Hand-over note, visit to a stone-machinery dealer

The dealer supplies workshops that make worktops, floors and memorials from granite and marble. They need a bridge polishing machine with a single head, to grind and polish whole slabs on a table. He expects to sell 60 a year.

**Work**
- Slabs up to 2,700 x 1,800 mm, 20 to 100 mm thick and up to 1,750 kg, bowed by up to 5 mm.
- Two tools: diamond segments 32 mm across on M10 studs, and dovetailed abrasive blocks 140 mm long, which must rock as they run. Both want 10 to 16 m/s at the rim.
- Pressure on the stone adjustable from a light touch to 3 kN. A fitted tool may weigh 95 kg. One man changes tools in 30 minutes.
- Traverse of at least 4.5 m/min both ways.

**Site**
- Two shifts a day in water and abrasive slurry.
- 400 V three-phase, with 17 kW of motors in all. Air at 0.5 MPa, falling to 0.35. Water at 3 bar, of which the tool needs 3 m³/h.
- Room for 6.0 x 5.5 m, movements included, and 2.5 m high.
- Floors up to 20 mm out of level, good for 5.5 t. The fork-lift takes 2.5 t.
- If air fails or the stop is pressed, the head must not drop. Electrics to EN 60204-1. Fencing is the workshop's.

**Money**
He can sell at 48,000 euros, so it must cost us no more than 30,000 to build.

**Our side**
We are a mid-sized machine builder with welding, plate and sheet work, sawing, turning, milling and grinding, and a paint line. Within a day's drive are foundries, forges, gear cutters, moulders of plastic and rubber, extruders, hardening and plating shops, and the usual dealers in drives, pneumatics and switchgear.

## Design

**What the slab asks of the machine**

The worst case is 3 kN on the stone. At a friction of 0.3 and a mean radius of 205 mm that takes 3,000 x 0.3 x 0.205 = 185 N m. I size the structure for 4 kN, at which the torque would be 246 N m. If all that torque acts at the rim, the side force is about 1.1 kN. A bowed slab calls for constant force, not constant height.

**What moves: bridge or slab**

| Option | At the limits | Result |
|---|---|---|
| Fixed bridge, table moves lengthwise | 3.0 m table + 2.7 m travel = 5.7 m of the 6.0 m, on guides under the slurry | Lost |
| Fixed bridge, table moves crosswise | Fits, but moves 1,750 kg of slab plus the table, on guides under the slurry | Lost |
| Gantry with legs on floor rails | Rails lie where the slurry runs | Lost |
| Bridge on two side walls | Rails 1.3 m up, slab stands still | Chosen |

The walls are folded 4 mm sheet. In concrete, each would weigh 4.3 x 1.05 x 0.17 m x 2,400 = 1,840 kg, against about 520 kg, and the machine would pass 7 t. Fork tubes of 200 x 120 mm run through them. Rail beams stand on M20 studs with 34 mm of adjustment.

Each wall's rail and rack lie in a drained trough. Rubber wipers on the trucks follow both.

**A beam that stays straight**

The beam is a closed box, 450 x 372 mm in 8 mm plate, with I = 2.99 x 10⁸ mm⁴. Carriage and head, about 885 kg, bend it by 8,680 x 4,800³ / (48 x 210,000 x 2.99 x 10⁸) = 0.32 mm. The carriage wraps round it on four guide blocks, with eight rollers steadying it on the lower edges. The spindle hangs 490 mm in front and the main motor 515 mm behind, so they partly balance.

**Driving the head within 2.5 m**

A motor above the spindle would reach, with its brake, 1,845 + 110 + 685 = 2,640 mm before any reduction, and would block the water. It therefore hangs behind the beam. Four belts on 112 and 280 mm pulleys turn 1,460 into 584 rpm, which gives 13.8 m/s on the 450 mm disc. Direct drive would give 34 m/s.

The spindle runs in a 180 mm quill and slides through a splined hub, so the belts stay level. At least 70 mm of spline engages. At full stroke 247 mm of quill remains in its sleeve. The 1.1 kN side force, 804 mm below the middle of that length, then loads it to 6 x 884,000 / (180 x 247²) = 0.5 MPa.

Water goes through a rotary union and the hollow spindle.

Without a brake the spindle would coast after a stop, so the main motor has a spring-applied one. Its rectifier is fed through the line contactor, so every stop and power cut closes it. At 100 N m, about the motor's own torque, it loads belts and heads no more than running does. Even if all of a 95 kg tool lay at its 235 mm rim, the motor would feel 95 x 0.235² / 2.5² = 0.84 kg m², and with an estimated 0.15 for rotor and pulleys 1.0 kg m². From 153 rad/s that stops in 1.5 s once the brake bites. The brake adds about 20 kg and some cost. A hand release lets the spindle be turned for greasing.

**Pressing with air**

A screw would hold height and dig into a bowed slab. Two 80 mm cylinders hold force instead. A balance regulator on the rod sides carries the weight, and a second regulator sets the pressure on the stone. It ends at 0.4 MPa, or 4.0 kN. Above the table's end that tips with 4,000 x 0.82 m = 3.3 kN m, against 3.5 kN m from the empty table's estimated 530 kg. That leaves only 8% in hand, so each foot plate reaches 100 mm beyond its leg and takes an M12 anchor. To hold twice the tipping moment, the two anchors at the far end must pull (6.6 - 3.5) / 1.41 m = 2.2 kN, or 1.1 kN each, which is little for their size. Pilot check valves lock the rod sides.

**Need against capacity**

| Axis | Needs | Has |
|---|---|---|
| Bridge, about 2,235 kg | 0.45 kN at 0.2 m/s² + 1.1 kN | 190 N m / 36 mm = 5.3 kN, rated at 5 kN |
| Carriage | 0.18 + 1.1 kN | 180 N m / 36 mm = 5.0 kN, rated at 4.5 kN |
| Lift, about 185 kg | 1.8 kN | 9,072 mm² x 0.35 MPa = 3.2 kN |
| Spindle | 185 N m | 98 N m x 2.5 = 245 N m |

Guide blocks are rated at 49.5 kN. A wall block sees about 7 kN.

Driving one wall only would let the tool, up to 3.9 m away, twist the bridge with 4.3 kN m, or 5 kN sideways at each block. A 76 x 5 mm cross shaft therefore drives a pinion at both ends. Half the reducer's torque winds the tube up by only 0.13 mm at the rack. Worm reducers hold both axes, so neither needs a brake.

**Two heads on one flange**

Both heads use a 76 mm spigot, two drive pins and six M10 bolts. In the disc head a rubber ring, clamped to upper and lower claws in turn, carries the torque and lets the plate tilt. Above the ring, the bolt heads clear the upper plate by 10.6 mm.

In the shoe head, forks on its top flange catch two lugs under the quill. Gears reduce 5.1:1 to an eccentric, which moves a ring by 8 mm. On 46 mm rocker arms that swings six shoes 10° each way, 115 times a minute.

**Materials and processes at 60 a year**

Volume pays for foundry patterns, but for no press tool except a steel rule for the rubber ring.

| Pieces | Material | Process |
|---|---|---|
| Walls, beams, trucks, carriage | S235 | Laser, fold, saw, weld; rail seats ground after welding |
| Guards, cabinet, button box | DC01 | Laser or punch, fold, weld |
| Quill, roller axles | C45 | Turn, grind, chrome |
| Spindle, hub, shoe shafts | 42CrMo4 | Turn, spline where needed, grind |
| Pinions and head gears | 16MnCr5 | Hob, case-harden |
| Sleeve, large pulley, shoe-head casing | Cast iron | Sand cast, machine |
| Disc-head cone and plates, shoe arms | Ductile iron | Sand cast, machine |
| Orbit ring | Phosphor bronze | Turn from cast tube, slot |
| Water parts, gauge plate | Stainless 304 | Turn, laser |
| Table top | Pine | Saw, drill, oil |

Grinding removes the distortion that stress relief and straightening leave, so the beams leave 0.5 mm on their long seats.

The cost aim settles several choices. The main motor has star-delta contactors, not an inverter. The travel drives are stock worm units. The table top is 23 replaceable pine slats.

Rails, reducers, motors, cylinders, bearings, seals and switchgear are bought.

**Cables and hoses**

Mains, air and water cross from the right wall to the bridge in one drag chain. A second chain behind the beam takes power, signals, air and water to the carriage. The cabinet rides on the right truck. The water hose is 19 mm inside, so 3 m³/h runs at 2.9 m/s.

**Assembly and service**

1. Anchor the walls and level the rail beams.
2. Push the carriage over the beam's end, then set its rollers.
3. Fit cross shaft and trucks.
4. Lower the bridge onto its blocks, square it, and lock the shrink discs with both pinions in mesh.
5. Fit the carriage drive, quill, belts and head, then cabinet and lines, then the table. Anchor its feet from above before the slats go on.

Hatches open the trucks to the guide blocks, and hand holes reach the shrink discs. The motor slides 43 mm to take up belt stretch.

**Check against the brief**

- Slab area: met. The spindle passes 110 mm beyond the ends and at least 290 mm beyond the sides before a limit switch trips.
- Thickness: met. The disc rises 293 mm above the slats and has 27 mm of stroke left on a 20 mm slab; the shoes' soles rise 298 mm and have 22 left.
- 1,750 kg: met. The slab puts 5.5 kN on an inner joist at mid-span, and 4 kN of pressure at the table's end adds at most 4 x (1 + 910 / 1,180) = 7.1 kN by leverage. That is 12,600 x 1,650 / (4 x 54,700) = 95 MPa, against 235 MPa for S235.
- 5 mm bow: to be tested.
- Both tools: provided for; block fit and wear to be tested.
- Rim speed: met, 13.8 m/s for the disc and 14.4 for the shoes, within 10 to 16.
- Pressure: 3 kN met, with 3.5 kN at 0.35 MPa before seal friction. Light touch to be tested: the press regulator starts at 0.03 MPa, or 0.3 kN, and seal friction adds to the uncertainty.
- 95 kg tool: met, by the lift figures above.
- Tool change in 30 minutes: to be tested. One man can't lift a 95 kg head, so a stand or trolley that holds it up and leaves its bolts within reach must be drawn first; the model has none yet.
- Traverse: met, 5.35 and 6.3 m/min against 4.5.
- Supply: met, 400 V and 16.85 kW of motors, of 17 allowed.
- Water flow at 3 bar: to be tested.
- Room: met, 5.3 x 4.9 m with the axes' movements, at most 5.9 x 5.3 m with the cabinet door swinging, 2.26 m high; the room is 6.0 x 5.5 x 2.5 m.
- Mass: 4.6 t estimated; heaviest lift, the bridge, under 2.2 t, within the fork-lift's 2.5 t. Both to be weighed. With the heaviest slab the floor carries 6.35 t, over its 5.5 t: missed, unless that figure is for the machine alone. I'll ask the dealer before release; if it covers the slab too, walls, rail beams and bridge must lose at least 0.85 t through thinner plate, and their stiffness has to be worked out again.
- Floor level: met, 34 mm of adjustment for the rails against 20; grout levels the table's feet.
- Wet two-shift duty: to be tested.
- Head held on air loss or stop: to be tested.
- EN 60204-1: isolator, earthing and two-channel stop are there; to be tested.
- 30,000 euros: not costed; bought parts, material and shop hours must be added up before release. Contactors, worm units, sheet walls and pine slats serve it.

Trade-offs I accept: the spindle has one speed. The long plates need their edges broken by hand before painting.

Two things may still change before release: the model needs the stand for the heads, and it keeps the present plate in the walls, rail beams and bridge, which the dealer's answer may make thinner.

design.py (build123d, millimetres) builds the pieces and their assembly, and ends with product, the parts list, where each made piece names the folder of its shop programs. Part 1 of 6:

FILE: design.py
"""Single-head bridge stone polishing machine, with its disc head fitted and its six-shoe exchange head."""
import functools
import math
from contextlib import contextmanager

from build123d import *


X, Y, Z = Vector(1, 0, 0), Vector(0, 1, 0), Vector(0, 0, 1)
BOTH = (-1, 1)

# ---- Sizes. A name that ends in _Z is a level above the floor, with the head raised.

# Axes
BRIDGE_Y, CARRIAGE_X = -460, 55
BRIDGE_TRAVEL, CARRIAGE_TRAVEL, LIFT_STROKE = 3000, 3000, 300
SPINDLE_Y = -490  # from the beam's middle

# Fits and fasteners
PLAY, TIGHT, LEAD_IN = 0.05, 0.04, 1
BEARING_FIT, HOUSING_FIT, PUSH_FIT = 0.01, 0.02, 0.02  # k6, N7, g6
COARSE = {3: 0.5, 4: 0.7, 5: 0.8, 6: 1, 8: 1.25, 10: 1.5, 12: 1.75, 16: 2, 20: 2.5}
CLEAR = {3: 3.4, 4: 4.5, 5: 5.5, 6: 6.6, 8: 9, 10: 11, 12: 13.5, 16: 17.5, 20: 22}
SINK, SUNK_HEAD = {6: 14, 8: 20}, 2.24  # countersinks, and ISO 10642 heads over d
CAP_HEAD = {3: (5.5, 2.5), 4: (7, 3), 5: (8.5, 4), 6: (10, 5), 8: (13, 6), 10: (16, 8)}  # across, key
BUTTON_HEAD = {4: (7.6, 2.2, 2.5), 5: (9.5, 2.75, 3), 6: (10.5, 3.3, 4), 8: (14, 4.4, 5)}  # across, high, key
HEXAGON = {4: (7, 2.8, 3.2), 6: (10, 4, 5.2), 8: (13, 5.3, 6.8), 10: (16, 6.4, 8.4), 16: (24, 10, 14.8), 20: (30, 12.5, 18)}  # flats, head, nut
CLINCH_HOLE = 5.4  # for a self-clinching nut M4
WASHER = {10: (10.5, 20, 2), 16: (17, 30, 3), 20: (21, 37, 3)}
KEYS = {8: (7, 4, 3.3), 12: (8, 5, 3.3), 14: (9, 5.5, 3.8), 16: (10, 6, 4.3), 20: (12, 7.5, 4.9)}  # DIN 6885: height, depth in the shaft, depth in the hub
STOCK, DRAFT, CAST_R = 4, 2, 4  # on castings: for machining, in degrees, and in corners
GROUND, FACED = 0.5, 1  # come off the long seats and tracks, and off the short seats, of a stress-relieved and straightened weldment
SHIM_T, RACK_SHIM, TONGUE_SHIM = 1, (35, 30, 9), (75, 75, 21)  # packs of slotted leaves: long, wide, slot
G_HALF, G_THREE_QUARTER = (20.96, 1.814), (26.44, 1.814)  # ISO 228 pipe threads

# Walls
WALL_X, WALL_L, WALL_H, WALL_W = 2385, 4300, 1050, 170
WALL_SHEET, WALL_END_T, WALL_CAP_T = 4, 6, 20
WALL_RUN = WALL_L - 2 * WALL_END_T
RECESS, SILL_Z, HEADER_Z = 45, 280, 968
FOOT_W, FOOT_H, FLARE_Z = 350, 110, 200
FOOT_NOTCH = (200, 130, 45)  # wide below, wide above, high
POST_W = 90
POST_YS = [(k - 1.5) * (WALL_RUN - POST_W) / 3 for k in range(4)]
FORK_TUBE, FORK_Y, FORK_Z = (200, 120, 5), 380, 762
POCKET_Y, POCKET_W, POCKET_Z, POCKET_BACK, ANCHOR_PAD_T = 1790, 190, 203, 71, 10
SUPPLY_PLATE, SUPPLY_AT, MAINS_BOX_AT, COUPLINGS = (340, 210, 10), (1320, 840), (-95, 0), [(25, -40), (115, -40)]  # mains, air and water

# Rail beams
RAIL_BEAM_Z, RAIL_FOOT_T, RAIL_END_T = 1095, 15, 8
RAIL_RUN = WALL_L - 2 * RAIL_END_T
RAIL_WEB, RAIL_RIB, RIB_PITCH = (70, 140, 4), (50, 80, 4), 430
BED_Z, BED_T = RAIL_BEAM_Z + RAIL_FOOT_T + RAIL_WEB[1], 20
TROUGH_Z, TROUGH_SIDE = BED_Z + BED_T, (8, 60)
TROUGH_DRAIN, RAIL_END_EAR = (30, 100), 12  # a drain on each side between the ribs
STUDS = [(s * 60, y) for y in (-2025, -645, 645, 2025) for s in BOTH]
STUD_L = 105
WALL_RAIL_X, WALL_RACK_X, WALL_BUFFER_X = 15, -50, 56  # outward from the wall's middle
DOG_STRIP, WALL_STRIP_Z, WALL_DOG_YS = (8, 38), 1190, (-1030, 1570)
DOG, DOG_EAR, DOG_GROOVE, DOG_PLAY = (160, 72, 20), 26, 6, 0.4

# Profile rails of size 35, racks and pinions
RAIL_W, RAIL_H, RAIL_SINK, GUIDE_H = 34, 29, 12, 55
RAIL_PITCH = 160  # every second hole takes a screw, the capped ones are left out
WALL_RAIL_L, BEAM_RAIL_L, WALL_SEAT = 4140, 3760, (40, 10)
WALL_RAIL_Z = TROUGH_Z + WALL_SEAT[1] - GROUND
BLOCK_L, BLOCK_W, BLOCK_HOLES, BLOCK_SPOT_D, BLOCK_LANE_W = 112, 70, 50, 110, 76
MODULE, PINION_TEETH, PINION_W, BACKLASH = 3, 24, 34, 0.4
PINION_R, TOOTH_PITCH = MODULE * PINION_TEETH / 2, math.pi * MODULE
RACK_W, RACK_TEETH = 30, 348
RACK_L = RACK_TEETH * TOOTH_PITCH
RACK_SCREWS, RACK_HOLE = [(k - 7.5) * RIB_PITCH / 2 for k in range(16)], 10  # ISO 273, coarse
BUFFER_D, BUFFER_L, BUFFER_H, BUFFER_BLOCK = 30, 30, 20, (30, 38, 25)
STRIKER, STRIKER_HOLES = (30, 50), [(0, -12), (0, 12)]
LIMIT_CAM, RUN_OUT = (20, 40, 80), 40  # fixed cams trip the limit switches so far before the buffers

# Table
TABLE_W, TABLE_D, TABLE_Y, TABLE_Z = 3000, 2000, -220, 550
SLAT, SLATS = (108, 70), 23
SLAT_XS = [(k / (SLATS - 1) - 0.5) * (TABLE_W - SLAT[0]) for k in range(SLATS)]
TABLE_TUBE, LEG_TUBE, LEG_X, LEG_Y = (60, 120, 6), (180, 180, 6), 590, 825
BEARER_T, LEG_FOOT_T, LEG_FOOT_OUT = 15, 10, 100  # each foot reaches so far beyond its leg, toward the table's end
FRAME_Z = TABLE_Z - SLAT[1] - TABLE_TUBE[1]
TABLE_RAIL_Y, TABLE_END_X = (TABLE_D - TABLE_TUBE[0]) / 2, (TABLE_W - TABLE_TUBE[0]) / 2
LEG_L = FRAME_Z - BEARER_T - LEG_FOOT_T

# Bridge beam
BEAM_L, BEAM_W, BEAM_Z, BEAM_H, BEAM_T = 4540, 450, 1250, 372, 8
BEAM_TOP_Z = BEAM_Z + BEAM_H
DIAPHRAGM_XS = (-1600, -800, 0, 800, 1600)
TRACK, TRACK_LANE_W = (90, 140, 10), 35  # angle along each lower edge, on which the steadying rollers run
BAND, BEAM_RIB, BEAM_RIB_Z, BEAM_STRIP_Z, BEAM_STRIP_L = (10, 55), (5, 36), 1520, 1440, 4300
BEAM_DOG_XS = (-1195, 920)
SEAT, BEAM_RAIL_Y, LEDGE = (60, 20), 180, (20, 50)
BEAM_RAIL_Z = BEAM_TOP_Z + SEAT[1] - GROUND
HAND_HOLE, HAND_HOLE_X = (140, 200), 2175  # to the shrink discs and the tongues' shims
HAND_COVER, HAND_COVER_SCREWS = (160, 240, 2), [(a * 50, b * 111) for a in BOTH for b in BOTH]
TONGUE, TONGUE_X, TONGUE_BOLT_ZS = (100, 200, 20), 2230, (1402, 1498)
BEAM_END_T, BEAM_END_W, BEAM_END_ZS = 20, 480, (1230, 1700)
BELLOWS_W, BELLOWS_ZS, FOLD_PITCH, FOLD_DEPTH, BELLOWS_FRAME_T = 500, (1616, 1712), 42, 34, 6
BELLOWS_EARS, BELLOWS_TAPS = [(s * 265, 1660) for s in BOTH], [(s * 120, 1680) for s in BOTH]
BELLOWS_GUIDE_XS = (-1615, -1250, 785, 1625)

# Trucks
TRUCK_X, TRUCK_W, TRUCK_L, CHEEK_T, HOOD_T = BEAM_L / 2 + BEAM_END_T, 200, 1100, 12, 2
TRUCK_Z, TRUCK_LOW_Z, TRUCK_TOP_Z, SLOPE_YS = 1314, 1503, 1653, (255, 405)
TRUCK_INSIDE, TRUCK_MID = TRUCK_W - 2 * CHEEK_T, TRUCK_X + TRUCK_W / 2
SOLE_Z, SOLE_T, SOLE_YS, TRUCK_BLOCK_Y, TRUCK_STRIKER_Y = WALL_RAIL_Z + GUIDE_H - FACED, 20, (300, 542), 430, 515
BULKHEAD_H, WIPER_T, WIPER_SCREW_X, WIPER_GAP = 262, 6, 70, 0.5
HATCH, HATCH_YS, HATCH_Z, HATCH_SCREWS = (150, 130, 2), (-385, 465), 1425, [(a * 67, b * 57) for a in BOTH for b in BOTH]
DECK_BOLTS = [(a * 50, b * 200) for a in BOTH for b in BOTH]
OILER_Y, OILER_Z, OILER_HOLES = 372, 1345, [(0, -14), (0, 14)]
OILER_OUTLETS = [(s * OILER_Y + 27, OILER_Z + 17) for s in BOTH]
SWITCH_ARM_Y, SWITCH_ARM_OFFSET, SWITCH_ARM_T = 300, 43, 5
SWITCH, SWITCH_HOLES = (50, 25, 25), [(8, 0), (24, 0)]
LIMIT_SWITCH_Y, LIMIT_SWITCH_Z = 520, 1358

# Travel drives
CROSS_SHAFT_Z = TROUGH_Z + SHIM_T + RACK_W - MODULE + PINION_R
SHAFT_D, COLLAR_D, TORQUE_TUBE, PLUG_L, PLUG_NOSE_L = 30, 38, (76, 5, 4420), 60, 30
SHRINK_DISC, STUB_X = (36, 72, 23.5), TORQUE_TUBE[2] / 2 + PLUG_NOSE_L
SHAFT_BEARING, BEARING_SHOULDER, PINION_WAY = (30, 62, 16), 54, 84  # 6206
END_FLOAT = 1  # behind each bearing of the cross shaft, which its reducer locates
PINION_X = WALL_X + WALL_RACK_X - PINION_W / 2
END_WASHER, PINION_COVER_T = (40, 6), 6
WORM_OFFSET, WORM_HEIGHT, HOLLOW_L, INPUT_Y = 75, 111, 120, 112  # worm reducer of size 75
REDUCER_FLANGE, REDUCER_FLANGE_T, REDUCER_BOLTS = 200, 12, 165
BRIDGE_RATIO, CARRIAGE_RATIO = 60, 50
# IEC B5 motors: flange, its thickness, bolt circle, hole, spigot, shaft, its length, key, body, length, terminal box height; what a brake adds to the length
MOTOR_80 = dict(flange=200, t=11, bolts=165, hole=12, spigot=130, d=19, e=40, key=6, body=156, long=245, box=124)
MOTOR_90 = dict(flange=200, t=11, bolts=165, hole=12, spigot=130, d=24, e=50, key=8, body=176, long=265, box=138)
MOTOR_160 = dict(flange=350, t=15, bolts=300, hole=19, spigot=250, d=42, e=110, key=12, body=315, long=685, box=255, brake=140)

# Carriage
SADDLE_W, SADDLE_T, SADDLE_OFFSET = 760, 20, 40  # the outer faces stand so far off the tracks
SADDLE_Y, SADDLE_Z = BEAM_W / 2 + TRACK[2] + SADDLE_OFFSET, BEAM_Z - TRACK[2] - SADDLE_OFFSET
DECK_Z = BEAM_RAIL_Z + GUIDE_H - FACED
DECK_TOP_Z, SADDLE_H = DECK_Z + SADDLE_T, DECK_Z - SADDLE_Z - SADDLE_T
SADDLE_BLOCKS = [(a * 300, b * BEAM_RAIL_Y) for b in BOTH for a in BOTH]
CARRIAGE_STRIKER_Y, CARRIAGE_STRIKER_H = 95, 70
ROLLER, ROLLER_X, ROLLER_Z = (20, 52, 25), 315, 1308  # NUTR 2052
LOWER_ROLLERS = [(a * 290, b * 190) for b in BOTH for a in BOTH]
AXLE_L, AXLE_FLATS, AXLE_FLAT_Z, JACK_SPAN = 76, 16, 22, 60
ROLLER_COVER, COVER_BOLTS = (100, 116, 12), [(a * 39, b * 46) for a in BOTH for b in BOTH]
DRIVE_X, STOOL_H, STOOL_SCREWS = -280, 40, 130
CARRIAGE_PINION_Z = BEAM_TOP_Z + LEDGE[1] - RACK_W / 2 - PINION_W / 2
STOOL_TOP_Z = DECK_TOP_Z + STOOL_H
PUMP_AT, FILTER_AT, FITTING_HOLES = (-328, 1670), (330, 1600), [(-30, 0), (30, 0)]
VALVE_AT, BALANCE_AT, JUNCTION_AT, JUNCTION_HOLES = (255, 1520), (330, 1668), (-300, 1560), [(0, -88), (0, 88)]
BRACKET_SCREW_ZS = (1385, 1405)

# Spindle box
BOX_W, BOX_D, BOX_Z, BOX_TOP_Z, BOX_WALL, BOX_PLATE = 450, 425, 1267, 1712, 10, 15
BOX_H = BOX_TOP_Z - BOX_Z - 2 * BOX_PLATE
BOX_BACK = -SADDLE_Y - SPINDLE_Y  # from the spindle's axis
BOX_FRONT = BOX_BACK - BOX_D
LID_SCREW_YS, LID_HOSE_HOLES, GROMMET_HOLE = (-170, -70, 70, 170), [(s * 150, 180) for s in BOTH], 30
GAUGE_PLATE, GAUGE_PLATE_Z, GAUGE_SCREWS = (166, 230, 2), 1478, [(a * 72, b * 104) for a in BOTH for b in BOTH]
GAUGE_AT, REGULATOR_AT, TOGGLE_AT = (0, 45), (0, -27), (-52, -5)
CYLINDER_X, ROD_D = 168, 25
CYLINDER_BORE, CYLINDER_D, CYLINDER_CAP, PISTON_T, CYLINDER_HOLES, CYLINDER_BOSS = 80, 89, 38, 32, 50, (40, 3)
CYLINDER_L = LIFT_STROKE + 2 * CYLINDER_CAP + PISTON_T

# Quill and spindle
HEAD_Z, HEAD_FLANGE_D, HEAD_FLANGE_T, HEAD_GRIP = 1128, 146, 30, 12
HEAD_SPIGOT, HEAD_BOLT_CIRCLE, HEAD_BOLT_COUNT = (76, 6), 105, 6  # either head's spigot: across, high; its M10 bolts
DRIVE_PIN, DRIVE_PIN_OUT = (10, 24), 10  # two on the bolt circle
YOKE_Z, YOKE_T, YOKE_D, YOKE_EAR_D, YOKE_SCREWS = 1168, 20, 290, 48, 160
LUG, LUG_X = (25, 70, 58), 112
NOSE_RING_D, QUILL_Z, QUILL_TOP_Z, QUILL_D, QUILL_PLAY = 235, 1208, 1770, 180, 0.1
SLEEVE_Z, SLEEVE_TOP_Z, SLEEVE_D, SLEEVE_NOSE_D, SLEEVE_FLANGE, SLEEVE_SCREWS = 1212, 1780, 220, 246, (286, 14), 266
QUILL_WIPER, WIPER_LIP, SLEEVE_PILOT_D = (180, 194, 8), 3, 222
OIL_GROOVE_Z, GUTTER_Z, WEEP_D = 1440, 1513, 6
QUILL_CAP_TOP_Z, QUILL_CAP_SEAL, NOSE_NIPPLE_ANGLE, NOSE_NIPPLE_H = 1519, (48, 62, 8), 120, 10
SPINDLE_BEARING, UPPER_BEARING, UPPER_BEARING_Z = (65, 140, 33), (65, 140, 56), 1437  # NU 313 below, a sealed BS2-2313 above
NOSE_D, NOSE_THREAD, NOSE_NUT_Z, NOSE_SEAL, NOSE_KEY_Z = 55, (50, 1.5), 1147, (80, 100, 10), 1179
SPINDLE_Z, SPINDLE_TOP_Z, WATER_BORE = 1135, 1915, 22
SPLINES, SPLINE_MODULE, SPLINE_BACKLASH, SPLINE_Z = 22, 2, 0.15, 1545  # involute spline
SPLINE_MINOR, SPLINE_MAJOR = SPLINE_MODULE * (SPLINES - 1), SPLINE_MODULE * (SPLINES + 2)
SPLINE_NECK = (38.5, 22, 4)  # where the hob runs out: across, long, each flank
NOSE_O_RING, NOSE_RECESS = (26, 4), (33.4, 2.2)  # seals on either head, and stays in its tight recess when the head is off
HUB_Z, HUB_TOP_Z, HUB_SPLINE_L, HUB_SCREWS = 1535, 1916, 80, 62
HUB_BEARING, HOUSING_TOP_Z, HOUSING_FLANGE_T, HOUSING_SCREWS = (75, 115, 20), 1845, 15, 200  # 6015
BREATHER_THREAD, BREATHER_Z, BREATHER_R, HOUSING_WAIST_D = (16, 1.5), 1809, 72, 182  # the quill pumps 7.6 l a stroke
HUB_CAP_D, HUB_CAP_H, HUB_CAP_PILOT, CAP_NIPPLE_R, PLUG_HOLE = 100, 34, 4, 58, 20
HUB_CAP_Z, LANCE, LANCE_SEAT, LANCE_SEAL = HUB_TOP_Z + HUB_CAP_PILOT + 1, (20, 1.5, 360), 14, (20, 30, 7)

# Belt drive, four XPA belts
BELTS, GROOVE_PITCH, PULLEY_W, PULLEY_Z = 4, 15, 65, 1850
SPINDLE_PULLEY_D, MOTOR_PULLEY_D, BELT_CENTRES = 280, 112, 1005
PULLEY_HUB_D, PULLEY_RIM_D, PULLEY_WEB_T = 110, 236, 18  # the cast pulley: its hub, the inside of its rim, its web
BELT_W, BELT_H, BELT_RISE, GROOVE_DEPTH, GROOVE_ANGLE = 12.7, 10, 2.75, 14, 36
GROOVE_HEIGHTS = [PULLEY_W / 2 + (k - (BELTS - 1) / 2) * GROOVE_PITCH for k in range(BELTS)]
MOTOR_Y, MOTOR_Z = SPINDLE_Y + BELT_CENTRES, PULLEY_Z + PULLEY_W - MOTOR_160["e"]
MOTOR_PLATE, GUSSET_X, GUSSET_T, MOTOR_SLOT_YS = (420, 380, 16), 195, 20, (-120, 0, 120)
BELT_SLACK, BELT_TAKE_UP, TENSION_BOLT_L = 25, 43, 110  # the motor slides in to lay the belts on, and out as they stretch

# Belt guard and water pipe
GUARD_W, GUARD_ZS, GUARD_T, GUARD_L = 350, (1753, 1971), 2, 1130
GUARD_POSTS = [(a * 45, b * 200) for a in BOTH for b in BOTH]
GUARD_POST_D, GUARD_FLOOR_Z, GUARD_FLOOR_L = 20, MOTOR_Z + MOTOR_PLATE[2] + 2, 870
FLOOR_POSTS, FLOOR_SCREWS, HOUSING_D = [(s * 110, 130) for s in BOTH], 166, 150
UNION_L, PIPE_Z, PIPE, PIPE_THREAD_L, ELBOW_ARM, WATER_VALVE_X = 96, 2134, (21.3, 2.6), 12, 28, 245
PIPE_POST, PIPE_POST_X = (16, 30, 448), 193

# Drag chain
CHAIN_Y, CHAIN_W, CHAIN_H, CHAIN_R, CHAIN_PITCH = 800, 120, 56, 140, 66
CHAIN_END_X, CHAIN_END_Z, CHAIN_BEND_X = -400, 1935, -1400
CHAIN_INSIDE, CHAIN_WALL, CHAIN_PIN_D, CHAIN_SCREWS = 80, 1.5, 16, [(25, -52), (25, 52)]
TRAY, TRAY_Z, TRAY_ARM = (140, 90, 3), 1440, (40, 60, 5)
TRAY_ARM_YS, CHAIN_START_Z = (420, CHAIN_Y + 85), TRAY_Z + TRAY[2] + CHAIN_H / 2

# Mains, air and water reach a bracket on the right truck through a second chain, outside the wall
HOSE_BRACKET, HOSE_Y, HOSE_Z = (70, 40, 3, 440), 840, TRAY_Z - 10
WATER_X, AIR_X, MAINS_X, HOSE_GLAND_HOLE = 2600, 2650, 2700, 32
WALL_CHAIN_X, WALL_CHAIN_Y, HANGER_Y, WALL_CHAIN_STRAIGHT = AIR_X, 740, 700, 1606  # its middle, fixed end, moving end, and both runs together
WALL_TRAY_YS, WALL_TRAY_Z = (-940, 800), 860
WALL_CHAIN_ZS = [WALL_TRAY_Z + TRAY[2] + CHAIN_H / 2 + rise for rise in (0, 2 * CHAIN_R)]

# Disc head
CONE_Z, CONE_D, CONE_FLANGE, CONE_SCREWS = 954, 248, (290, 14), 270
CONE_NECK_D, CONE_COLLAR, CONE_RIBS, CONE_RIB_T = 158, (150, 26), 4, 22
CONE_MOUTH, CONE_ROOF, SPOT_FACE = 228, (138, 15), 26  # its hollow: across below; across and thick above
CLAW_PLATE, TOOL_PLATE = (400, 18, 25, 396), (450, 16, 29, 400)  # across, thick, the claws' height, across their tips
CLAWS, CLAW_W, CLAW_TURN = 6, 80, 15  # each plate's claws stand so far round from the cone's screws
CLAW_ROOT_D, CLAW_BOLT_R, CLAW_BOLT_PITCH, DISC_EYE, PILOT_DEPTH = 300, 174, 40, 150, 2
FLEX_RING, FLEX_SLEEVE, CLAMP_PLATE = (396, 12), (16, 2.5, 10), (36, 72, 8)  # the ring is squeezed to its sleeves' length
CUSHION_D = 210
SEGMENT, SEGMENTS, SEGMENT_CIRCLE = (32, 15), 12, 410

# Shoe head; its heights count from the soles of the shoes
SHOE_HEAD_AT = (0, 1300)
SHOES, SHOE_AXIS_H, BOSS_D, BOSS_R = 6, 110, 90, 205
ARM_R, ARM_T, ARM_HUB_D, ARM_BOLTS = 207, 24, 88, 38
HOLDER_L, HOLDER_W, HEEL = 142, 62, ARM_T + 4
DOVETAIL, DOVETAIL_TAPER = (40, 12, 76), 2  # the block's seat: wide, deep, flank angle. It narrows outward, so that spinning wedges the block
DRUM_D, DRUM_INSIDE, CASING_HS, SHOULDER_D, SHOULDER_H = 276, 250, (55, 178), 350, 150
CASING_FLOOR_H, CASING_HUB_H, THRUST_R, RING_ROOM_D = 70, 140, 118, 256
LID_D, LID_TOP_H, LID_ROOF_H, LID_SCREWS = 286, 210, 194, 268
TOP_FLANGE_HS, TOP_BOSS_D, SHOE_FLANGE_H = (212, 234, 256), 84, 280
INNER_BUSH, OUTER_BUSH, SHOE_SEAL = (40, 44, 40), (70, 75, 30), (70, 80, 8)
HEAD_BEARING, HEAD_BEARING_SHOULDER, HEAD_BEARING_HS = (55, 72, 9), 68, (144, 169, 228, 237)  # 61811: two in the eccentric, two in the top flange
TOP_SEAL, LID_SEAL = (60, 72, 8), (72, 85, 8)
FILLER_PLUG, FILLER_CIRCLE, FILLER_ANGLE = (16, 1.5, 10), 210, 135  # for 1.5 l of fluid grease
OUTER_BUSH_R = BOSS_R - SHOE_SEAL[2] - OUTER_BUSH[2]
HEAD_SEAT_D, HEAD_SEAT_H, HEAD_ROOT_R, HEAD_KEY, HEAD_KEY_H = 45, CASING_HUB_H + 1, 2, (14, 70), 94  # two keys share 540 N m
ROCKER_R, ROCKER_HUB, ROCKER_BALL, ROCKER_ARM = 104, (56, 28), 22, 46
ROCKER_THREAD, ROCKER_TOP, DRIVER_SLOT = 16, ROCKER_ARM + 8, (3, 3)
SLIPPER_D, SLIPPER_W, SLIPPER_COLLAR = 38, 30, 2.5
THROW, ECCENTRIC_D, ORBIT_RING, ORBIT_RING_H = 8, 98, (236, 20), 144
CRANK_CIRCLE, CRANK_PIN_D, CRANK_ROOT_R = 136, 20, 1.5
HEAD_MODULE, SUN_TEETH, WHEEL_TEETH, PLANET_TEETH, FINAL_TEETH = 1.5, 51, 56, 19, 88  # 5.1 : 1
PLANET_R, HEAD_BACKLASH = HEAD_MODULE * (SUN_TEETH + WHEEL_TEETH) / 2, 0.1
PLANET_AT, COUNTERWEIGHT_AT, COUNTERWEIGHT = (0, PLANET_R), (0, -84), (80, 14)  # 46 kg mm on either side
FINAL_HS, SUN_HS, SUN_PRESS, PLANET_HUB_D, PLANET_H = (165, 179), (180, 192), 0.05, 24, 170
SUN_RIM_H = LID_ROOF_H - 0.5
NEEDLE_BEARING_BORE, NEEDLE_BEARING_OD, NEEDLE_BEARING_L = 12, 16, 10  # HK1210, two in the planet
NEEDLE_BEARING_NEEDLE, NEEDLE_BEARING_N, NEEDLE_BEARING_WALL = 1.5, 22, 0.5
THRUST_WASHER = (12, 24, 1.5)  # ISO 6525
PLANET_PIN_HEAD, PLANET_PIN_THREAD = (20, 3, 17), (10, 15)  # across, high, flats
FORK_FOOT, FORK_W, FORK_HS, FORK_PLAY, FORK_SCREW_Y = (140, 12), 98, (25, 51), 1, 60  # a fork takes each of the yoke's lugs
PULLER_CIRCLE = 190

# Cabinet and button box
CABINET, CABINET_AT, CABINET_Z, CASE_T, CASE_LIP = (820, 588, 218), (2300, 65), 1667, 1.5, 25  # long, high, deep
DOOR_D, HINGE_HS, HINGE_D, LOCK_X = 16, (-200, 200), 12, 368
GASKET, GASKET_INSET = (12, 20), 8
LOUVRE, LOUVRE_HS = (80, 14, 6), [95 + 24 * k for k in range(6)]
BACK_PANEL, BACK_PANEL_GAP, BACK_PANEL_STUDS = (740, 520, 4), 12, [(a * 350, b * 240) for a in BOTH for b in BOTH]
DIN_RAIL_L, DIN_RAILS, DIN_SCREW_X = 400, [(-140, 160), (-140, 10), (-140, -140)], 190  # EN 60715, 35 x 7.5
INVERTERS, INVERTER_HOLES = [(150, 120), (270, 120)], [(0, -82), (0, 82)]
BOARD, BOARD_AT, BOARD_HOLES = (120, 80, 1.6), (210, -110), [(a * 55, b * 35) for a in BOTH for b in BOTH]
BOARD_TERMINALS = (-44, -30, -8, 14, 34)  # along its upper edge: supply, three pairs of signals, valve
GLAND_XS, GLAND_DEPTH, GLAND_HOLE = (255, 300, 345, 385), (70, 150), 25
CONDUIT_AT = (60, -235)  # on the cabinet's front end: from its back, from its middle
CONSOLE, CONSOLE_AT, CONSOLE_TURN = (380, 320, 150), (2417, -781, 1534), 10
CONSOLE_WINDOW, PANEL, PANEL_SCREWS = (332, 266), (350, 296, 3), [(a * 165, b * 141) for a in BOTH for b in BOTH]
CONSOLE_BACK_SCREWS = [(a * 175, b * 130) for a in BOTH for b in BOTH]
CONSOLE_BOLTS, CONSOLE_CONDUIT_AT = [(z, y) for z in (-140, -86) for y in (30, 78)], (125, 75)  # height and depth on its left end
CONSOLE_PAD_T = 5
SCREEN, SCREEN_AT, SCREEN_SCREWS = (170, 140), (78, 58), [(a * 80, b * 65) for a in BOTH for b in BOTH]
BUTTONS = [(-135 + 54 * k, -68) for k in range(6)]
SELECTORS, LAMPS, STOP_AT, BUTTON_HOLE = [(-85, 25), (-40, 25)], [(-85, 92), (-40, 92)], (-138, 25), 22.5


# ---- Features. Each works on the part that is being built.

def piece(build):
    """Builds a piece once. Its holes, threads, key seats, stock section and turned profile stay with it as .features."""
    @functools.cache
    @functools.wraps(build)
    def built(*sizes):
        piece.features = {"holes": [], "threads": [], "keys": []}
        part = build(*sizes)
        part.features = piece.features
        return part
    return built


def at(origin, z_dir=Z, x_dir=None):
    """A place, with the piece's z and x along these directions."""
    if x_dir is None:
        x_dir = X if abs(z_dir.Z) > 0.9 else Z.cross(z_dir)
    return Plane(origin=origin, x_dir=x_dir, z_dir=z_dir).location


def ring(diameter, count, start=0):
    angles = [math.radians(start + 360 * k / count) for k in range(count)]
    return [(diameter / 2 * math.cos(a), diameter / 2 * math.sin(a)) for a in angles]


def square(pitch):
    return [(a * pitch / 2, b * pitch / 2) for a in BOTH for b in BOTH]


def about(centres, spots):
    return [(cx + x, cy + y) for cx, cy in centres for x, y in spots]


def on(z, spots):
    return [(x, y, z) for x, y in spots]


def spoke(angle):
    return X.rotate(Axis.Z, angle)


def mirrored(half):
    """An outline from its right half."""
    return [*half, *[(-x, y) for x, y in reversed(half)]]


def shape(points, plane=Plane.XY):
    with BuildSketch(plane) as sketch:
        turn = sum(a[0] * b[1] - a[1] * b[0] for a, b in zip(points, [*points[1:], points[0]]))
        Polygon(*(points if turn > 0 else points[::-1]), align=None)
    return sketch.sketch


def block(xs, ys, zs, r=0, mode=Mode.ADD):
    """A box between limits; a single number is a width about the middle. r rounds its upright edges."""
    (x0, x1), (y0, y1), (z0, z1) = [sorted(v) if isinstance(v, tuple) else (-v / 2, v / 2) for v in (xs, ys, zs)]
    with BuildSketch(Plane.XY.offset(z0)) as sketch:
        with Locations(((x0 + x1) / 2, (y0 + y1) / 2)):
            RectangleRounded(x1 - x0, y1 - y0, r) if r else Rectangle(x1 - x0, y1 - y0)
    extrude(sketch.sketch, z1 - z0, mode=mode)


def boss(d, z0, z1, spots=((0, 0),), plane=Plane.XY, mode=Mode.ADD):
    with BuildSketch(plane.offset(z0)) as sketch:
        with Locations(*spots):
            Circle(d / 2)
    extrude(sketch.sketch, z1 - z0, mode=mode)


def bore(d, z0, z1, spots=((0, 0),), plane=Plane.XY):
    boss(d, z0, z1, spots, plane, Mode.SUBTRACT)


def hexagon(flats, z0, z1, mode=Mode.ADD, turn=0):
    with BuildSketch(Plane.XY.offset(z0)) as sketch:
        RegularPolygon(flats / 2, 6, major_radius=False, rotation=turn)
    extrude(sketch.sketch, z1 - z0, mode=mode)


def steps(start, *lands, lead=LEAD_IN):
    """(diameter, z) corners of lands (diameter, up to z) from start on, with a lead-in at both ends; negative in a bore."""
    corners, z = [], start
    for d, end in lands:
        corners += [(d, z), (d, end)]
        z = end
    if not lead:
        return corners
    first, last, c = corners[0][0], corners[-1][0], abs(lead)
    return [(first - 2 * lead, start), (first, start + c), *corners[1:-1], (last, z - c), (last - 2 * lead, z)]


def bores(start, *lands, lead=0.5):
    return steps(start, *lands, lead=-lead)


def turned(outside, inside=None, base=0):
    """Revolves rising (diameter, z) corners about z; the level base becomes the piece's z = 0."""
    inside = inside or [(0, outside[0][1]), (0, outside[-1][1])]
    outside, inside = [[(d, z - base) for d, z in side] for side in (outside, inside)]
    piece.features.update(outside=outside, inside=inside)
    revolve(shape([(d / 2, z) for d, z in outside + inside[::-1]], Plane.XZ), Axis.Z)


def round_casting(corners, parting):
    """A blank revolved from (diameter, z) corners, which are rounded but at the parting."""
    with BuildSketch(Plane.XZ, mode=Mode.PRIVATE) as section:
        add(shape([(d / 2, z) for d, z in corners]))
        fillet([v for v in section.vertices() if abs(v.Y - parting) > 0.01], CAST_R)
    return Part([Solid.revolve(section.sketch.face(), 360, Axis.Z)])


def bar(w, h, length):
    piece.features["section"] = {"type": "rect", "w": w, "h": h}
    Box(w, h, length)


def box_tube(w, h, wall, length):
    piece.features["section"] = {"type": "box", "w": w, "h": h, "wall": wall, "r": 2 * wall}
    block(w, h, length, 2 * wall)
    block(w - 2 * wall, h - 2 * wall, length, wall, Mode.SUBTRACT)


def tube(d, wall, length):
    piece.features["section"] = {"type": "tube", "d": d, "wall": wall}
    boss(d, 0, length)
    bore(d - 2 * wall, 0, length)


def folded(line, t, zs, r=None):
    """Sheet to the left of a line of corners, bent to the inside radius r, along z."""
    r, line = r or (t if t < 6 else 1.5 * t), [Vector(p) for p in line]
    piece.features["fold"] = dict(line=line, t=t, r=r)
    z0, z1 = zs if isinstance(zs, tuple) else (-zs / 2, zs / 2)
    lefts = [Z.cross((b - a).normalized()) for a, b in zip(line, line[1:])]
    other = [p + (a + b) * (t / (1 + a.dot(b))) for p, a, b in zip(line, [lefts[0], *lefts], [*lefts, lefts[-1]])]
    with BuildSketch(Plane.XY.offset(z0)) as sketch:
        add(shape([(p.X, p.Y) for p in line + other[::-1]]))
        for k in range(1, len(line) - 1):
            inner, outer = (other[k], line[k]) if lefts[k - 1].cross(lefts[k]).Z > 0 else (line[k], other[k])
            for corner, radius in ((outer, r + t), (inner, r)):
                fillet(sketch.vertices().sort_by_distance(corner)[0], radius)
    extrude(sketch.sketch, z1 - z0)


def pins(d, points, along, depth):
    return [Solid.make_cylinder(d / 2, depth, Plane(origin=p, z_dir=along)) for p in points]


def thread(d, pitch, start, along, length, male=False):
    piece.features["threads"].append({"male": male, "d": d, "pitch": pitch, "from": list(start), "to": list(Vector(start) + along * length)})


def drill(d, points, depth, along=-Z, sink=0, ream=False, blind=False):
    """Drilled holes, countersunk to the diameter sink."""
    add(pins(d, points, along, depth), mode=Mode.SUBTRACT)
    if sink:
        add([Solid.make_cone(sink / 2, 0, sink / 2, Plane(origin=p, z_dir=along)) for p in points], mode=Mode.SUBTRACT)
    piece.features["holes"] += [dict(at=tuple(p), along=tuple(along), d=d, depth=depth, sink=sink, ream=ream, blind=blind) for p in points]


def tap(m, points, depth, along=-Z, blind=False, pitch=None, passage=None):
    """Tapped holes; a blind one is drilled three pitches deeper, or on to the depth passage."""
    pitch = pitch or COARSE[m]
    core = round(m - pitch + 0.01, 1)
    add(pins(m, points, along, depth), mode=Mode.SUBTRACT)
    if blind:
        add(pins(core, points, along, passage or depth + 3 * pitch), mode=Mode.SUBTRACT)
    for p in points:
        thread(m, pitch, p, along, depth)
        piece.features["holes"].append(dict(at=tuple(p), along=tuple(along), d=core, depth=depth, tap=m, pitch=pitch, passage=passage, blind=blind))


def key_seat(d, w, length, z, side=1):
    """A seat for a round-ended key, on the +x or -x side of a shaft."""
    floor = d / 2 - KEYS[w][1]
    with BuildSketch(Plane.YZ.offset(side * floor)) as sketch:
        with Locations((0, z)):
            SlotOverall(length, w, rotation=90)
    extrude(sketch.sketch, side * KEYS[w][0], mode=Mode.SUBTRACT)
    piece.features["keys"].append(dict(d=d, w=w, length=length, z=z, floor=floor, side=side))


def keyway(d, w, zs, twin=False):
    to = d / 2 + KEYS[w][2]
    piece.features["keyway"] = dict(w=w, to=to, zs=zs, twin=twin)
    block((-to * twin, to), w, zs, mode=Mode.SUBTRACT)


def half_gap(module, teeth, r, backlash=0):
    """Half the angle between two 20 degree involute teeth at the radius r, in radians."""
    pitch_r = module * teeth / 2
    base_r = pitch_r * math.cos(math.radians(20))
    roll = lambda r: math.tan(math.acos(base_r / r)) - math.acos(base_r / r) if r > base_r else 0
    return (math.pi * module / 2 + backlash) / (2 * pitch_r) + roll(r) - roll(pitch_r)


def gear_teeth(module, teeth, z0, z1, backlash):
    """Cuts 20 degree involute teeth into a blank, with a tooth on +x."""
    piece.features["gear"] = dict(module=module, teeth=teeth, backlash=backlash, zs=(z0, z1))
    pitch_r = module * teeth / 2
    base_r, root_r, out_r = pitch_r * math.cos(math.radians(20)), pitch_r - 1.25 * module, pitch_r + 1.15 * module
    angle = lambda r: half_gap(module, teeth, r, backlash)
    point = lambda r, side: (r * math.cos(angle(r)), side * r * math.sin(angle(r)))
    low = max(base_r, root_r)
    with BuildSketch() as gap:
        with BuildLine():
            for side in BOTH:
                Spline(*[point(low + (out_r - low) * k / 4, side) for k in range(5)])
                if low > root_r:
                    Line(point(root_r, side), point(low, side))
            for r in (root_r, out_r):
                Line(point(r, -1), point(r, 1))
        make_face()
    with BuildSketch(Plane.XY.offset(z0)) as gaps:
        with PolarLocations(0, teeth, 180 / teeth):
            add(gap.sketch)
    extrude(gaps.sketch, z1 - z0, dir=Z, mode=Mode.SUBTRACT)


# ---- Walls and rail beams

PLINTH_L = 2 * POCKET_Y - POCKET_W
PLINTH_END_L = (WALL_RUN - PLINTH_L) / 2 - POCKET_W


def plinth_section(length):
    """The flared foot; its upper edge runs under the sill."""
    face, foot = WALL_W / 2, FOOT_W / 2
    with BuildPart() as plinth:
        folded([(face - 10, 0), (foot, 0), (foot, FOOT_H), (face + FLARE_Z - POCKET_Z, POCKET_Z)], WALL_SHEET, length)
    return plinth.part


@piece
def make_wall_plinth():
    return plinth_section(PLINTH_L)


@piece
def make_plinth_end():
    return plinth_section(PLINTH_END_L)


@piece
def make_wall_sill():
    face = WALL_W / 2
    with BuildPart() as sill:
        folded([(face, POCKET_Z), (face, SILL_Z), (face - RECESS, SILL_Z)], WALL_SHEET, WALL_RUN)
    return sill.part


WALL_PANEL_ZS = (SILL_Z - 10, HEADER_Z + 10)  # the panels meet behind the posts


@piece
def make_outer_wall_panel():
    with BuildPart() as panel:
        block(WALL_RUN / 2 - POST_YS[2], WALL_PANEL_ZS, (0, WALL_SHEET))
    return panel.part


@piece
def make_middle_wall_panel():
    with BuildPart() as panel:
        block(2 * POST_YS[2], WALL_PANEL_ZS, (0, WALL_SHEET))
        with BuildSketch():
            with Locations(*[(s * FORK_Y, FORK_Z) for s in BOTH]):
                RectangleRounded(FORK_TUBE[0], FORK_TUBE[1], 2 * FORK_TUBE[2])
        extrude(amount=WALL_SHEET, mode=Mode.SUBTRACT)
    return panel.part


@piece
def make_wall_header():
    face = WALL_W / 2
    with BuildPart() as header:
        folded([(face - RECESS, HEADER_Z), (face, HEADER_Z), (face, WALL_H)], WALL_SHEET, WALL_RUN)
    return header.part


@piece
def make_wall_end():
    below, above, high = FOOT_NOTCH
    with BuildPart() as end:
        extrude(shape(mirrored([(above / 2, high), (below / 2, 0), (FOOT_W / 2, 0), (FOOT_W / 2, FOOT_H),
                                (WALL_W / 2, FLARE_Z), (WALL_W / 2, WALL_H)])), WALL_END_T)
    return end.part


@piece
def make_wall_cap():
    with BuildPart() as cap:
        block(WALL_W - 2 * WALL_SHEET, WALL_RUN, (0, WALL_CAP_T))
        tap(20, on(WALL_CAP_T, STUDS), WALL_CAP_T)
    return cap.part


@piece
def make_wall_post():
    with BuildPart() as post:
        folded(mirrored([(POST_W / 2, 0), (POST_W / 2, RECESS)]), WALL_SHEET, HEADER_Z - SILL_Z)
    return post.part


@piece
def make_anchor_pocket():
    foot, back = FOOT_W / 2, POCKET_BACK
    with BuildPart() as pocket:
        folded([(foot, POCKET_W / 2), (back, POCKET_W / 2), (back, -POCKET_W / 2), (foot, -POCKET_W / 2)], WALL_SHEET, (ANCHOR_PAD_T, POCKET_Z))
        flare = shape([(foot, FOOT_H), (foot, POCKET_Z), (foot + FOOT_H - POCKET_Z, POCKET_Z)], Plane.XZ)
        extrude(flare, POCKET_W, both=True, mode=Mode.SUBTRACT)
        bore(24, 0, foot, [(0, FOOT_H)], Plane.YZ)  # vents the hollow wall
    return pocket.part


@piece
def make_anchor_pad():
    with BuildPart() as pad:
        block((POCKET_BACK, FOOT_W / 2), POCKET_W, (0, ANCHOR_PAD_T))
        bore(24, 0, ANCHOR_PAD_T, [((WALL_W + FOOT_W) / 4, 0)])  # for an M20 anchor
    return pad.part


@piece
def make_fork_tube():
    with BuildPart() as fork:
        box_tube(*FORK_TUBE, WALL_W - 2 * RECESS)
    return fork.part


@piece
def make_supply_plate():
    w, h, t = SUPPLY_PLATE
    with BuildPart() as plate:
        block(w, h, (0, t), 8)
        tap(5, on(t, about([MAINS_BOX_AT], JUNCTION_HOLES) + about(COUPLINGS, FITTING_HOLES)), t)
    return plate.part


@piece
def make_rail_beam_foot():
    with BuildPart() as foot:
        block(WALL_W, RAIL_RUN, (0, RAIL_FOOT_T))
        bore(CLEAR[20], 0, RAIL_FOOT_T, STUDS)
        bore(18, 0, RAIL_FOOT_T, [(WALL_RACK_X, y) for y in RACK_SCREWS])  # a driver's way to the rack screws
    return foot.part


@piece
def make_rail_beam_web():
    with BuildPart() as web:
        box_tube(*RAIL_WEB, RAIL_RUN)
    return web.part


@piece
def make_rail_beam_rib():
    with BuildPart() as rib:
        box_tube(*RAIL_RIB, RAIL_WEB[1])
    return rib.part


def rail_holes(length):
    count = int(length // RAIL_PITCH) + 1
    return [(k - (count - 1) / 2) * RAIL_PITCH for k in range(count)]


@piece
def make_rail_bed():
    wide = WALL_W - 2 * TROUGH_SIDE[0]
    with BuildPart() as bed:
        with BuildSketch():
            Rectangle(wide, RAIL_RUN)
            with GridLocations(wide, RIB_PITCH, 2, 10):
                RectangleRounded(2 * TROUGH_DRAIN[0], TROUGH_DRAIN[1], 10, mode=Mode.SUBTRACT)
        extrude(amount=BED_T)
        tap(8, [(WALL_RAIL_X, y, BED_T) for y in rail_holes(WALL_RAIL_L)], BED_T)
        drill(RACK_HOLE, [(WALL_RACK_X, y, BED_T) for y in RACK_SCREWS], BED_T)
    return bed.part


def ground_seat(w, h, length):
    """A bar whose +y face is ground straight after welding."""
    bar(w, h, length)
    block(w, (h / 2 - GROUND, h / 2), length, mode=Mode.SUBTRACT)


@piece
def make_wall_rail_seat():
    """Also keeps the rail off the trough's wet floor."""
    w, h = WALL_SEAT
    with BuildPart() as seat:
        ground_seat(w, h, WALL_RAIL_L)
        drill(CLEAR[8], [(0, h / 2 - GROUND, z) for z in rail_holes(WALL_RAIL_L)], h - GROUND, -Y)
    return seat.part


@piece
def make_limit_cam():
    with BuildPart() as cam:
        bar(*LIMIT_CAM)
    return cam.part


@piece
def make_trough_side():
    with BuildPart() as side:
        bar(*TROUGH_SIDE, RAIL_RUN)
    return side.part


@piece
def make_rail_beam_end():
    half, bed = WALL_W / 2, BED_Z - RAIL_BEAM_Z
    ear, top = half + RAIL_END_EAR, bed + TROUGH_SIDE[1]
    with BuildPart() as end:
        extrude(shape([(-half, 0), (half, 0), (half, bed - RAIL_END_EAR), (ear, bed), (ear, top), (-half, top)]), RAIL_END_T)
        fillet(end.edges().filter_by(Axis.Z), 2)
    return end.part


@piece
def make_wall_dog_strip():
    with BuildPart() as strip:
        bar(*DOG_STRIP, RAIL_RUN - 40)
    return strip.part


@piece
def make_dog():
    """Straddles its strip, and is locked where the slab ends by two set screws."""
    long, high, t = DOG
    ears = [s * (long - DOG_EAR) / 2 for s in BOTH]
    with BuildPart() as dog:
        block(long, DOG_STRIP[1] + 10, (0, t))
        for x in ears:
            block((x - DOG_EAR / 2, x + DOG_EAR / 2), high, (0, t), 6)
        block(long, DOG_STRIP[1] + DOG_PLAY, (0, DOG_GROOVE), mode=Mode.SUBTRACT)
        tap(4, [(x, high / 2, DOG_GROOVE / 2 + 0.5) for x in ears], (high - DOG_STRIP[1]) / 2, -Y)
    return dog.part


@piece
def make_rack():
    """Teeth toward +y, with a gap in the middle."""
    flank, pitch_line = math.tan(math.radians(20)), RACK_W / 2 - MODULE
    tooth = mirrored([(h * flank - TOOTH_PITCH / 4, pitch_line + h) for h in (-1.25 * MODULE, MODULE)])
    teeth = about([((k + 0.5) * TOOTH_PITCH - RACK_L / 2, 0) for k in range(RACK_TEETH)], tooth)
    outline = teeth + mirrored([(RACK_L / 2, tooth[0][1]), (RACK_L / 2, -RACK_W / 2)])
    piece.features["section"] = {"type": "rect", "w": RACK_W, "h": RACK_W}
    with BuildPart() as rack:
        extrude(Face(Wire.make_polygon([(-RACK_W / 2, y, z) for z, y in outline])), RACK_W, dir=X, clean=False)
        tap(8, [(0, -RACK_W / 2, z) for z in RACK_SCREWS], 12, Y, blind=True)
    return rack.part


@piece
def make_buffer_block():
    w, h, t = BUFFER_BLOCK
    with BuildPart() as stop:
        bar(w, h, t)
        tap(8, [(0, BUFFER_H - h / 2, t / 2)], t)
    return stop.part


# ---- Table

@piece
def make_table_rail():
    with BuildPart() as rail:
        box_tube(*TABLE_TUBE, TABLE_W)
        tap(6, [(0, TABLE_TUBE[1] / 2, x) for x in SLAT_XS], TABLE_TUBE[2], -Y)
    return rail.part


@piece
def make_table_joist():
    with BuildPart() as joist:
        box_tube(*TABLE_TUBE, TABLE_D - 2 * TABLE_TUBE[0])
    return joist.part


@piece
def make_middle_table_tie():
    with BuildPart() as tie:
        box_tube(*TABLE_TUBE, 2 * LEG_X - TABLE_TUBE[0])
    return tie.part


@piece
def make_outer_table_tie():
    with BuildPart() as tie:
        box_tube(*TABLE_TUBE, TABLE_END_X - LEG_X - TABLE_TUBE[0])
    return tie.part


@piece
def make_table_bearer():
    with BuildPart() as bearer:
        bar(LEG_TUBE[0], BEARER_T, 2 * LEG_X + LEG_TUBE[0])
    return bearer.part


@piece
def make_table_leg():
    with BuildPart() as leg:
        box_tube(*LEG_TUBE, LEG_L)
    return leg.part


@piece
def make_table_foot():
    with BuildPart() as foot:
        block((-LEG_TUBE[0] / 2, LEG_TUBE[0] / 2 + LEG_FOOT_OUT), LEG_TUBE[1], (0, LEG_FOOT_T), 2 * LEG_TUBE[2])
        bore(60, 0, LEG_FOOT_T)  # keys into the grout
        bore(14, 0, LEG_FOOT_T, [((LEG_TUBE[0] + LEG_FOOT_OUT) / 2, 0)])  # for an M12 anchor
    return foot.part


@piece
def make_slat():
    with BuildPart() as slat:
        bar(*SLAT, TABLE_D)
        drill(CLEAR[6], [(0, SLAT[1] / 2, s * TABLE_RAIL_Y) for s in BOTH], SLAT[1], -Y, sink=SINK[6])
    return slat.part


# ---- Bridge beam

@piece
def make_beam_web():
    with BuildPart() as web:
        block(BEAM_L, (0, BEAM_H), (0, BEAM_T))
        bore(CLEAR[20], 0, BEAM_T, [(s * TONGUE_X, z - BEAM_Z) for s in BOTH for z in TONGUE_BOLT_ZS])
    return web.part


@piece
def make_beam_flange():
    with BuildPart() as flange:
        with BuildSketch():
            Rectangle(BEAM_L, BEAM_W - 2 * BEAM_T)
            with Locations(*[(s * HAND_HOLE_X, 0) for s in BOTH]):
                RectangleRounded(*HAND_HOLE, 20, mode=Mode.SUBTRACT)
        extrude(amount=BEAM_T)
        tap(5, on(BEAM_T, about([(s * HAND_HOLE_X, 0) for s in BOTH], HAND_COVER_SCREWS)), BEAM_T)
    return flange.part


def cover_plate(size, holes):
    w, h, t = size
    with BuildPart() as cover:
        block(w, h, (0, t), 8)
        bore(CLEAR[5], 0, t, holes)
    return cover.part


@piece
def make_hand_hole_cover():
    """Under the beam: keeps spray out, and hands off the cross shaft"""
    return cover_plate(HAND_COVER, HAND_COVER_SCREWS)


@piece
def make_diaphragm():
    with BuildPart() as plate:
        block(BEAM_W - 2 * BEAM_T, (BEAM_T, BEAM_H - BEAM_T), (0, BEAM_T))
        chamfer(plate.edges().filter_by(Axis.Z), 20)
        bore(TORQUE_TUBE[0] + 24, 0, BEAM_T, [(0, CROSS_SHAFT_Z - BEAM_Z)])
        block(280, (150, 300), (0, BEAM_T), 50, Mode.SUBTRACT)
    return plate.part


# The rollers' lanes, from the angle's corner: along its lower leg, and up its upright one
TRACK_LANES = [(c - TRACK_LANE_W / 2, c + TRACK_LANE_W / 2) for c in (BEAM_W / 2 + TRACK[2] - LOWER_ROLLERS[-1][1], ROLLER_Z - BEAM_Z + TRACK[2])]

@piece
def make_roller_track():
    """Its lanes are ground on the welded beam, parallel to the rail seats."""
    w, h, t = TRACK
    piece.features["section"] = {"type": "angle", "w": w, "h": h, "wall": t}
    with BuildPart() as track:
        extrude(shape([(0, 0), (w, 0), (w, t), (t, t), (t, h), (0, h)]), BEAM_L / 2, both=True)
        block(TRACK_LANES[0], (0, GROUND), BEAM_L, mode=Mode.SUBTRACT)
        block((0, GROUND), TRACK_LANES[1], BEAM_L, mode=Mode.SUBTRACT)
    return track.part


@piece
def make_beam_band():
    with BuildPart() as band:
        bar(*BAND, BEAM_L)
    return band.part


@piece
def make_beam_rib():
    with BuildPart() as rib:
        bar(*BEAM_RIB, BEAM_STRIP_L)
    return rib.part


@piece
def make_beam_dog_strip():
    with BuildPart() as strip:
        bar(*DOG_STRIP, BEAM_STRIP_L)
    return strip.part


@piece
def make_rail_seat():
    w, h = SEAT
    with BuildPart() as seat:
        ground_seat(w, h, BEAM_RAIL_L)
        tap(8, [(0, h / 2 - GROUND, z) for z in rail_holes(BEAM_RAIL_L)], h - GROUND, -Y)
    return seat.part


@piece
def make_rack_ledge():
    with BuildPart() as ledge:
        bar(*LEDGE, round(RACK_L))
        drill(RACK_HOLE, [(LEDGE[0] / 2, (LEDGE[1] - RACK_W) / 2, z) for z in RACK_SCREWS], LEDGE[0], -X)
    return ledge.part


@piece
def make_inner_bellows_frame():
    low, top = BELLOWS_ZS
    with BuildPart() as frame:
        block(2 * SADDLE_Y, (0, top - low), (0, BELLOWS_FRAME_T), 3)
        block(BEAM_W + 24, (0, top - low - 22), (0, BELLOWS_FRAME_T), mode=Mode.SUBTRACT)
        drill(CLEAR[5], [(y, z - low, BELLOWS_FRAME_T) for y, z in BELLOWS_EARS], BELLOWS_FRAME_T)
    return frame.part


@piece
def make_outer_bellows_frame():
    low, top = BELLOWS_ZS
    with BuildPart() as frame:
        block(BELLOWS_W, (0, top - low), (0, BELLOWS_FRAME_T))
        block(BEAM_W + 24, (0, BEAM_TOP_Z - low + 2), (0, BELLOWS_FRAME_T), mode=Mode.SUBTRACT)
        tap(5, [(y, z - low, BELLOWS_FRAME_T) for y, z in BELLOWS_TAPS], BELLOWS_FRAME_T)
    return frame.part


# ---- Trucks. Their upright plates have the cross shaft's axis as origin.

def truck_outline(bottom):
    end = TRUCK_L / 2 - HOOD_T
    return mirrored([(y, z - CROSS_SHAFT_Z) for y, z in ((end, bottom), (end, TRUCK_LOW_Z), (SLOPE_YS[1], TRUCK_LOW_Z), (SLOPE_YS[0], TRUCK_TOP_Z))])


def cheek_blank(cheek):
    extrude(shape(truck_outline(TRUCK_Z)), CHEEK_T)
    fillet([e for e in cheek.edges().filter_by(Axis.Z) if abs(abs(e.center().X) - SLOPE_YS[1]) > 1], 2 * HOOD_T)


@piece
def make_inner_cheek():
    with BuildPart() as cheek:
        cheek_blank(cheek)
        block(PINION_WAY, PINION_WAY, (0, CHEEK_T), 20, Mode.SUBTRACT)
        tap(5, on(CHEEK_T, about([(s * OILER_Y, OILER_Z - CROSS_SHAFT_Z) for s in BOTH], OILER_HOLES)), CHEEK_T)
        drill(6, [(y, z - CROSS_SHAFT_Z, CHEEK_T) for y, z in OILER_OUTLETS], CHEEK_T)
    return cheek.part


@piece
def make_outer_cheek():
    hatches = [(y, HATCH_Z - CROSS_SHAFT_Z) for y in HATCH_YS]
    with BuildPart() as cheek:
        cheek_blank(cheek)
        boss(REDUCER_FLANGE, 0, CHEEK_T)
        bore(PINION_WAY, 0, CHEEK_T)
        tap(10, on(CHEEK_T, ring(REDUCER_BOLTS, 4, 45)), CHEEK_T)
        with BuildSketch():
            with Locations(*hatches):
                RectangleRounded(HATCH[0] - 34, HATCH[1] - 34, 12)
        extrude(amount=CHEEK_T, mode=Mode.SUBTRACT)
        tap(5, on(CHEEK_T, about(hatches, HATCH_SCREWS)), CHEEK_T)
        tap(4, [(s * LIMIT_SWITCH_Y, LIMIT_SWITCH_Z - CROSS_SHAFT_Z - x, CHEEK_T) for s in BOTH for x, _ in SWITCH_HOLES], 7, blind=True)
    return cheek.part


@piece
def make_truck_hatch():
    """Over a guide block's screws, oil line and wiper"""
    return cover_plate(HATCH, HATCH_SCREWS)


@piece
def make_pinion_cover():
    """Shuts the outer cheek of the truck that has no reducer."""
    with BuildPart() as cover:
        boss(REDUCER_FLANGE, 0, PINION_COVER_T)
        bore(CLEAR[10], 0, PINION_COVER_T, ring(REDUCER_BOLTS, 4, 45))
    return cover.part


@piece
def make_beam_end():
    _, seat_d, seat_w = SHAFT_BEARING
    with BuildPart() as end:
        block(BEAM_END_W, tuple(z - CROSS_SHAFT_Z for z in BEAM_END_ZS), (0, BEAM_END_T), 4)
        bore(BEARING_SHOULDER, 0, BEAM_END_T)
        bore(seat_d - HOUSING_FIT, BEAM_END_T - seat_w - END_FLOAT, BEAM_END_T)
        drill(CLEAR[5], [(y, z - CROSS_SHAFT_Z, BEAM_END_T) for y, z in BELLOWS_TAPS], BEAM_END_T)
    return end.part


@piece
def make_beam_tongue():
    long, high, t = TONGUE
    middle = sum(TONGUE_BOLT_ZS) / 2
    with BuildPart() as tongue:
        block((-long, 0), high, (0, t))
        chamfer(tongue.edges().filter_by(Axis.Z).group_by(Axis.X)[0], 15)
        tap(20, [(TONGUE_X - BEAM_L / 2, z - middle, t) for z in TONGUE_BOLT_ZS], t)
    return tongue.part


TROUGH_MID = WALL_X - TRUCK_MID


def truck_sole(end):
    """Its block's seat is faced on the welded truck."""
    near, far, lug = (end * (y - TRUCK_BLOCK_Y) for y in (*SOLE_YS, TRUCK_STRIKER_Y))
    seat = [(TROUGH_MID + WALL_RAIL_X, 0)]
    with BuildPart() as sole:
        block(TRUCK_INSIDE, (near, far), (0, SOLE_T))
        bore(BLOCK_SPOT_D, 0, FACED, seat)
        drill(CLEAR[8], on(SOLE_T, about(seat, square(BLOCK_HOLES)) + about([(TROUGH_MID + WALL_BUFFER_X, lug)], STRIKER_HOLES)), SOLE_T)
        drill(6, on(SOLE_T, seat), SOLE_T)  # for the oil line
        tap(5, [(s * WIPER_SCREW_X, far, SOLE_T / 2) for s in BOTH], 10, -end * Y, blind=True)
    return sole.part


@piece
def make_truck_sole():
    return truck_sole(1)


@piece
def make_mirrored_truck_sole():
    return truck_sole(-1)


@piece
def make_truck_bulkhead():
    with BuildPart() as bulkhead:
        block(TRUCK_INSIDE, (0, BULKHEAD_H), (0, CHEEK_T))
        bore(80, 0, CHEEK_T, [(0, BULKHEAD_H / 2)])
    return bulkhead.part


@piece
def make_truck_deck():
    with BuildPart() as deck:
        block(TRUCK_INSIDE, 2 * SLOPE_YS[0] - 10, (0, CHEEK_T))
        tap(8, on(CHEEK_T, DECK_BOLTS), CHEEK_T)
    return deck.part


@piece
def make_truck_hood():
    with BuildPart() as hood:
        folded(truck_outline(SOLE_Z + 1)[::-1], HOOD_T, TRUCK_W)
        bore(CLEAR[8], -TRUCK_L, 0, [(y, x) for x, y in DECK_BOLTS], Plane.XZ)
        bore(CLEAR[5], -TRUCK_L, TRUCK_L, [(SOLE_Z + SOLE_T / 2 - CROSS_SHAFT_Z, s * WIPER_SCREW_X) for s in BOTH], Plane.YZ)
    return hood.part
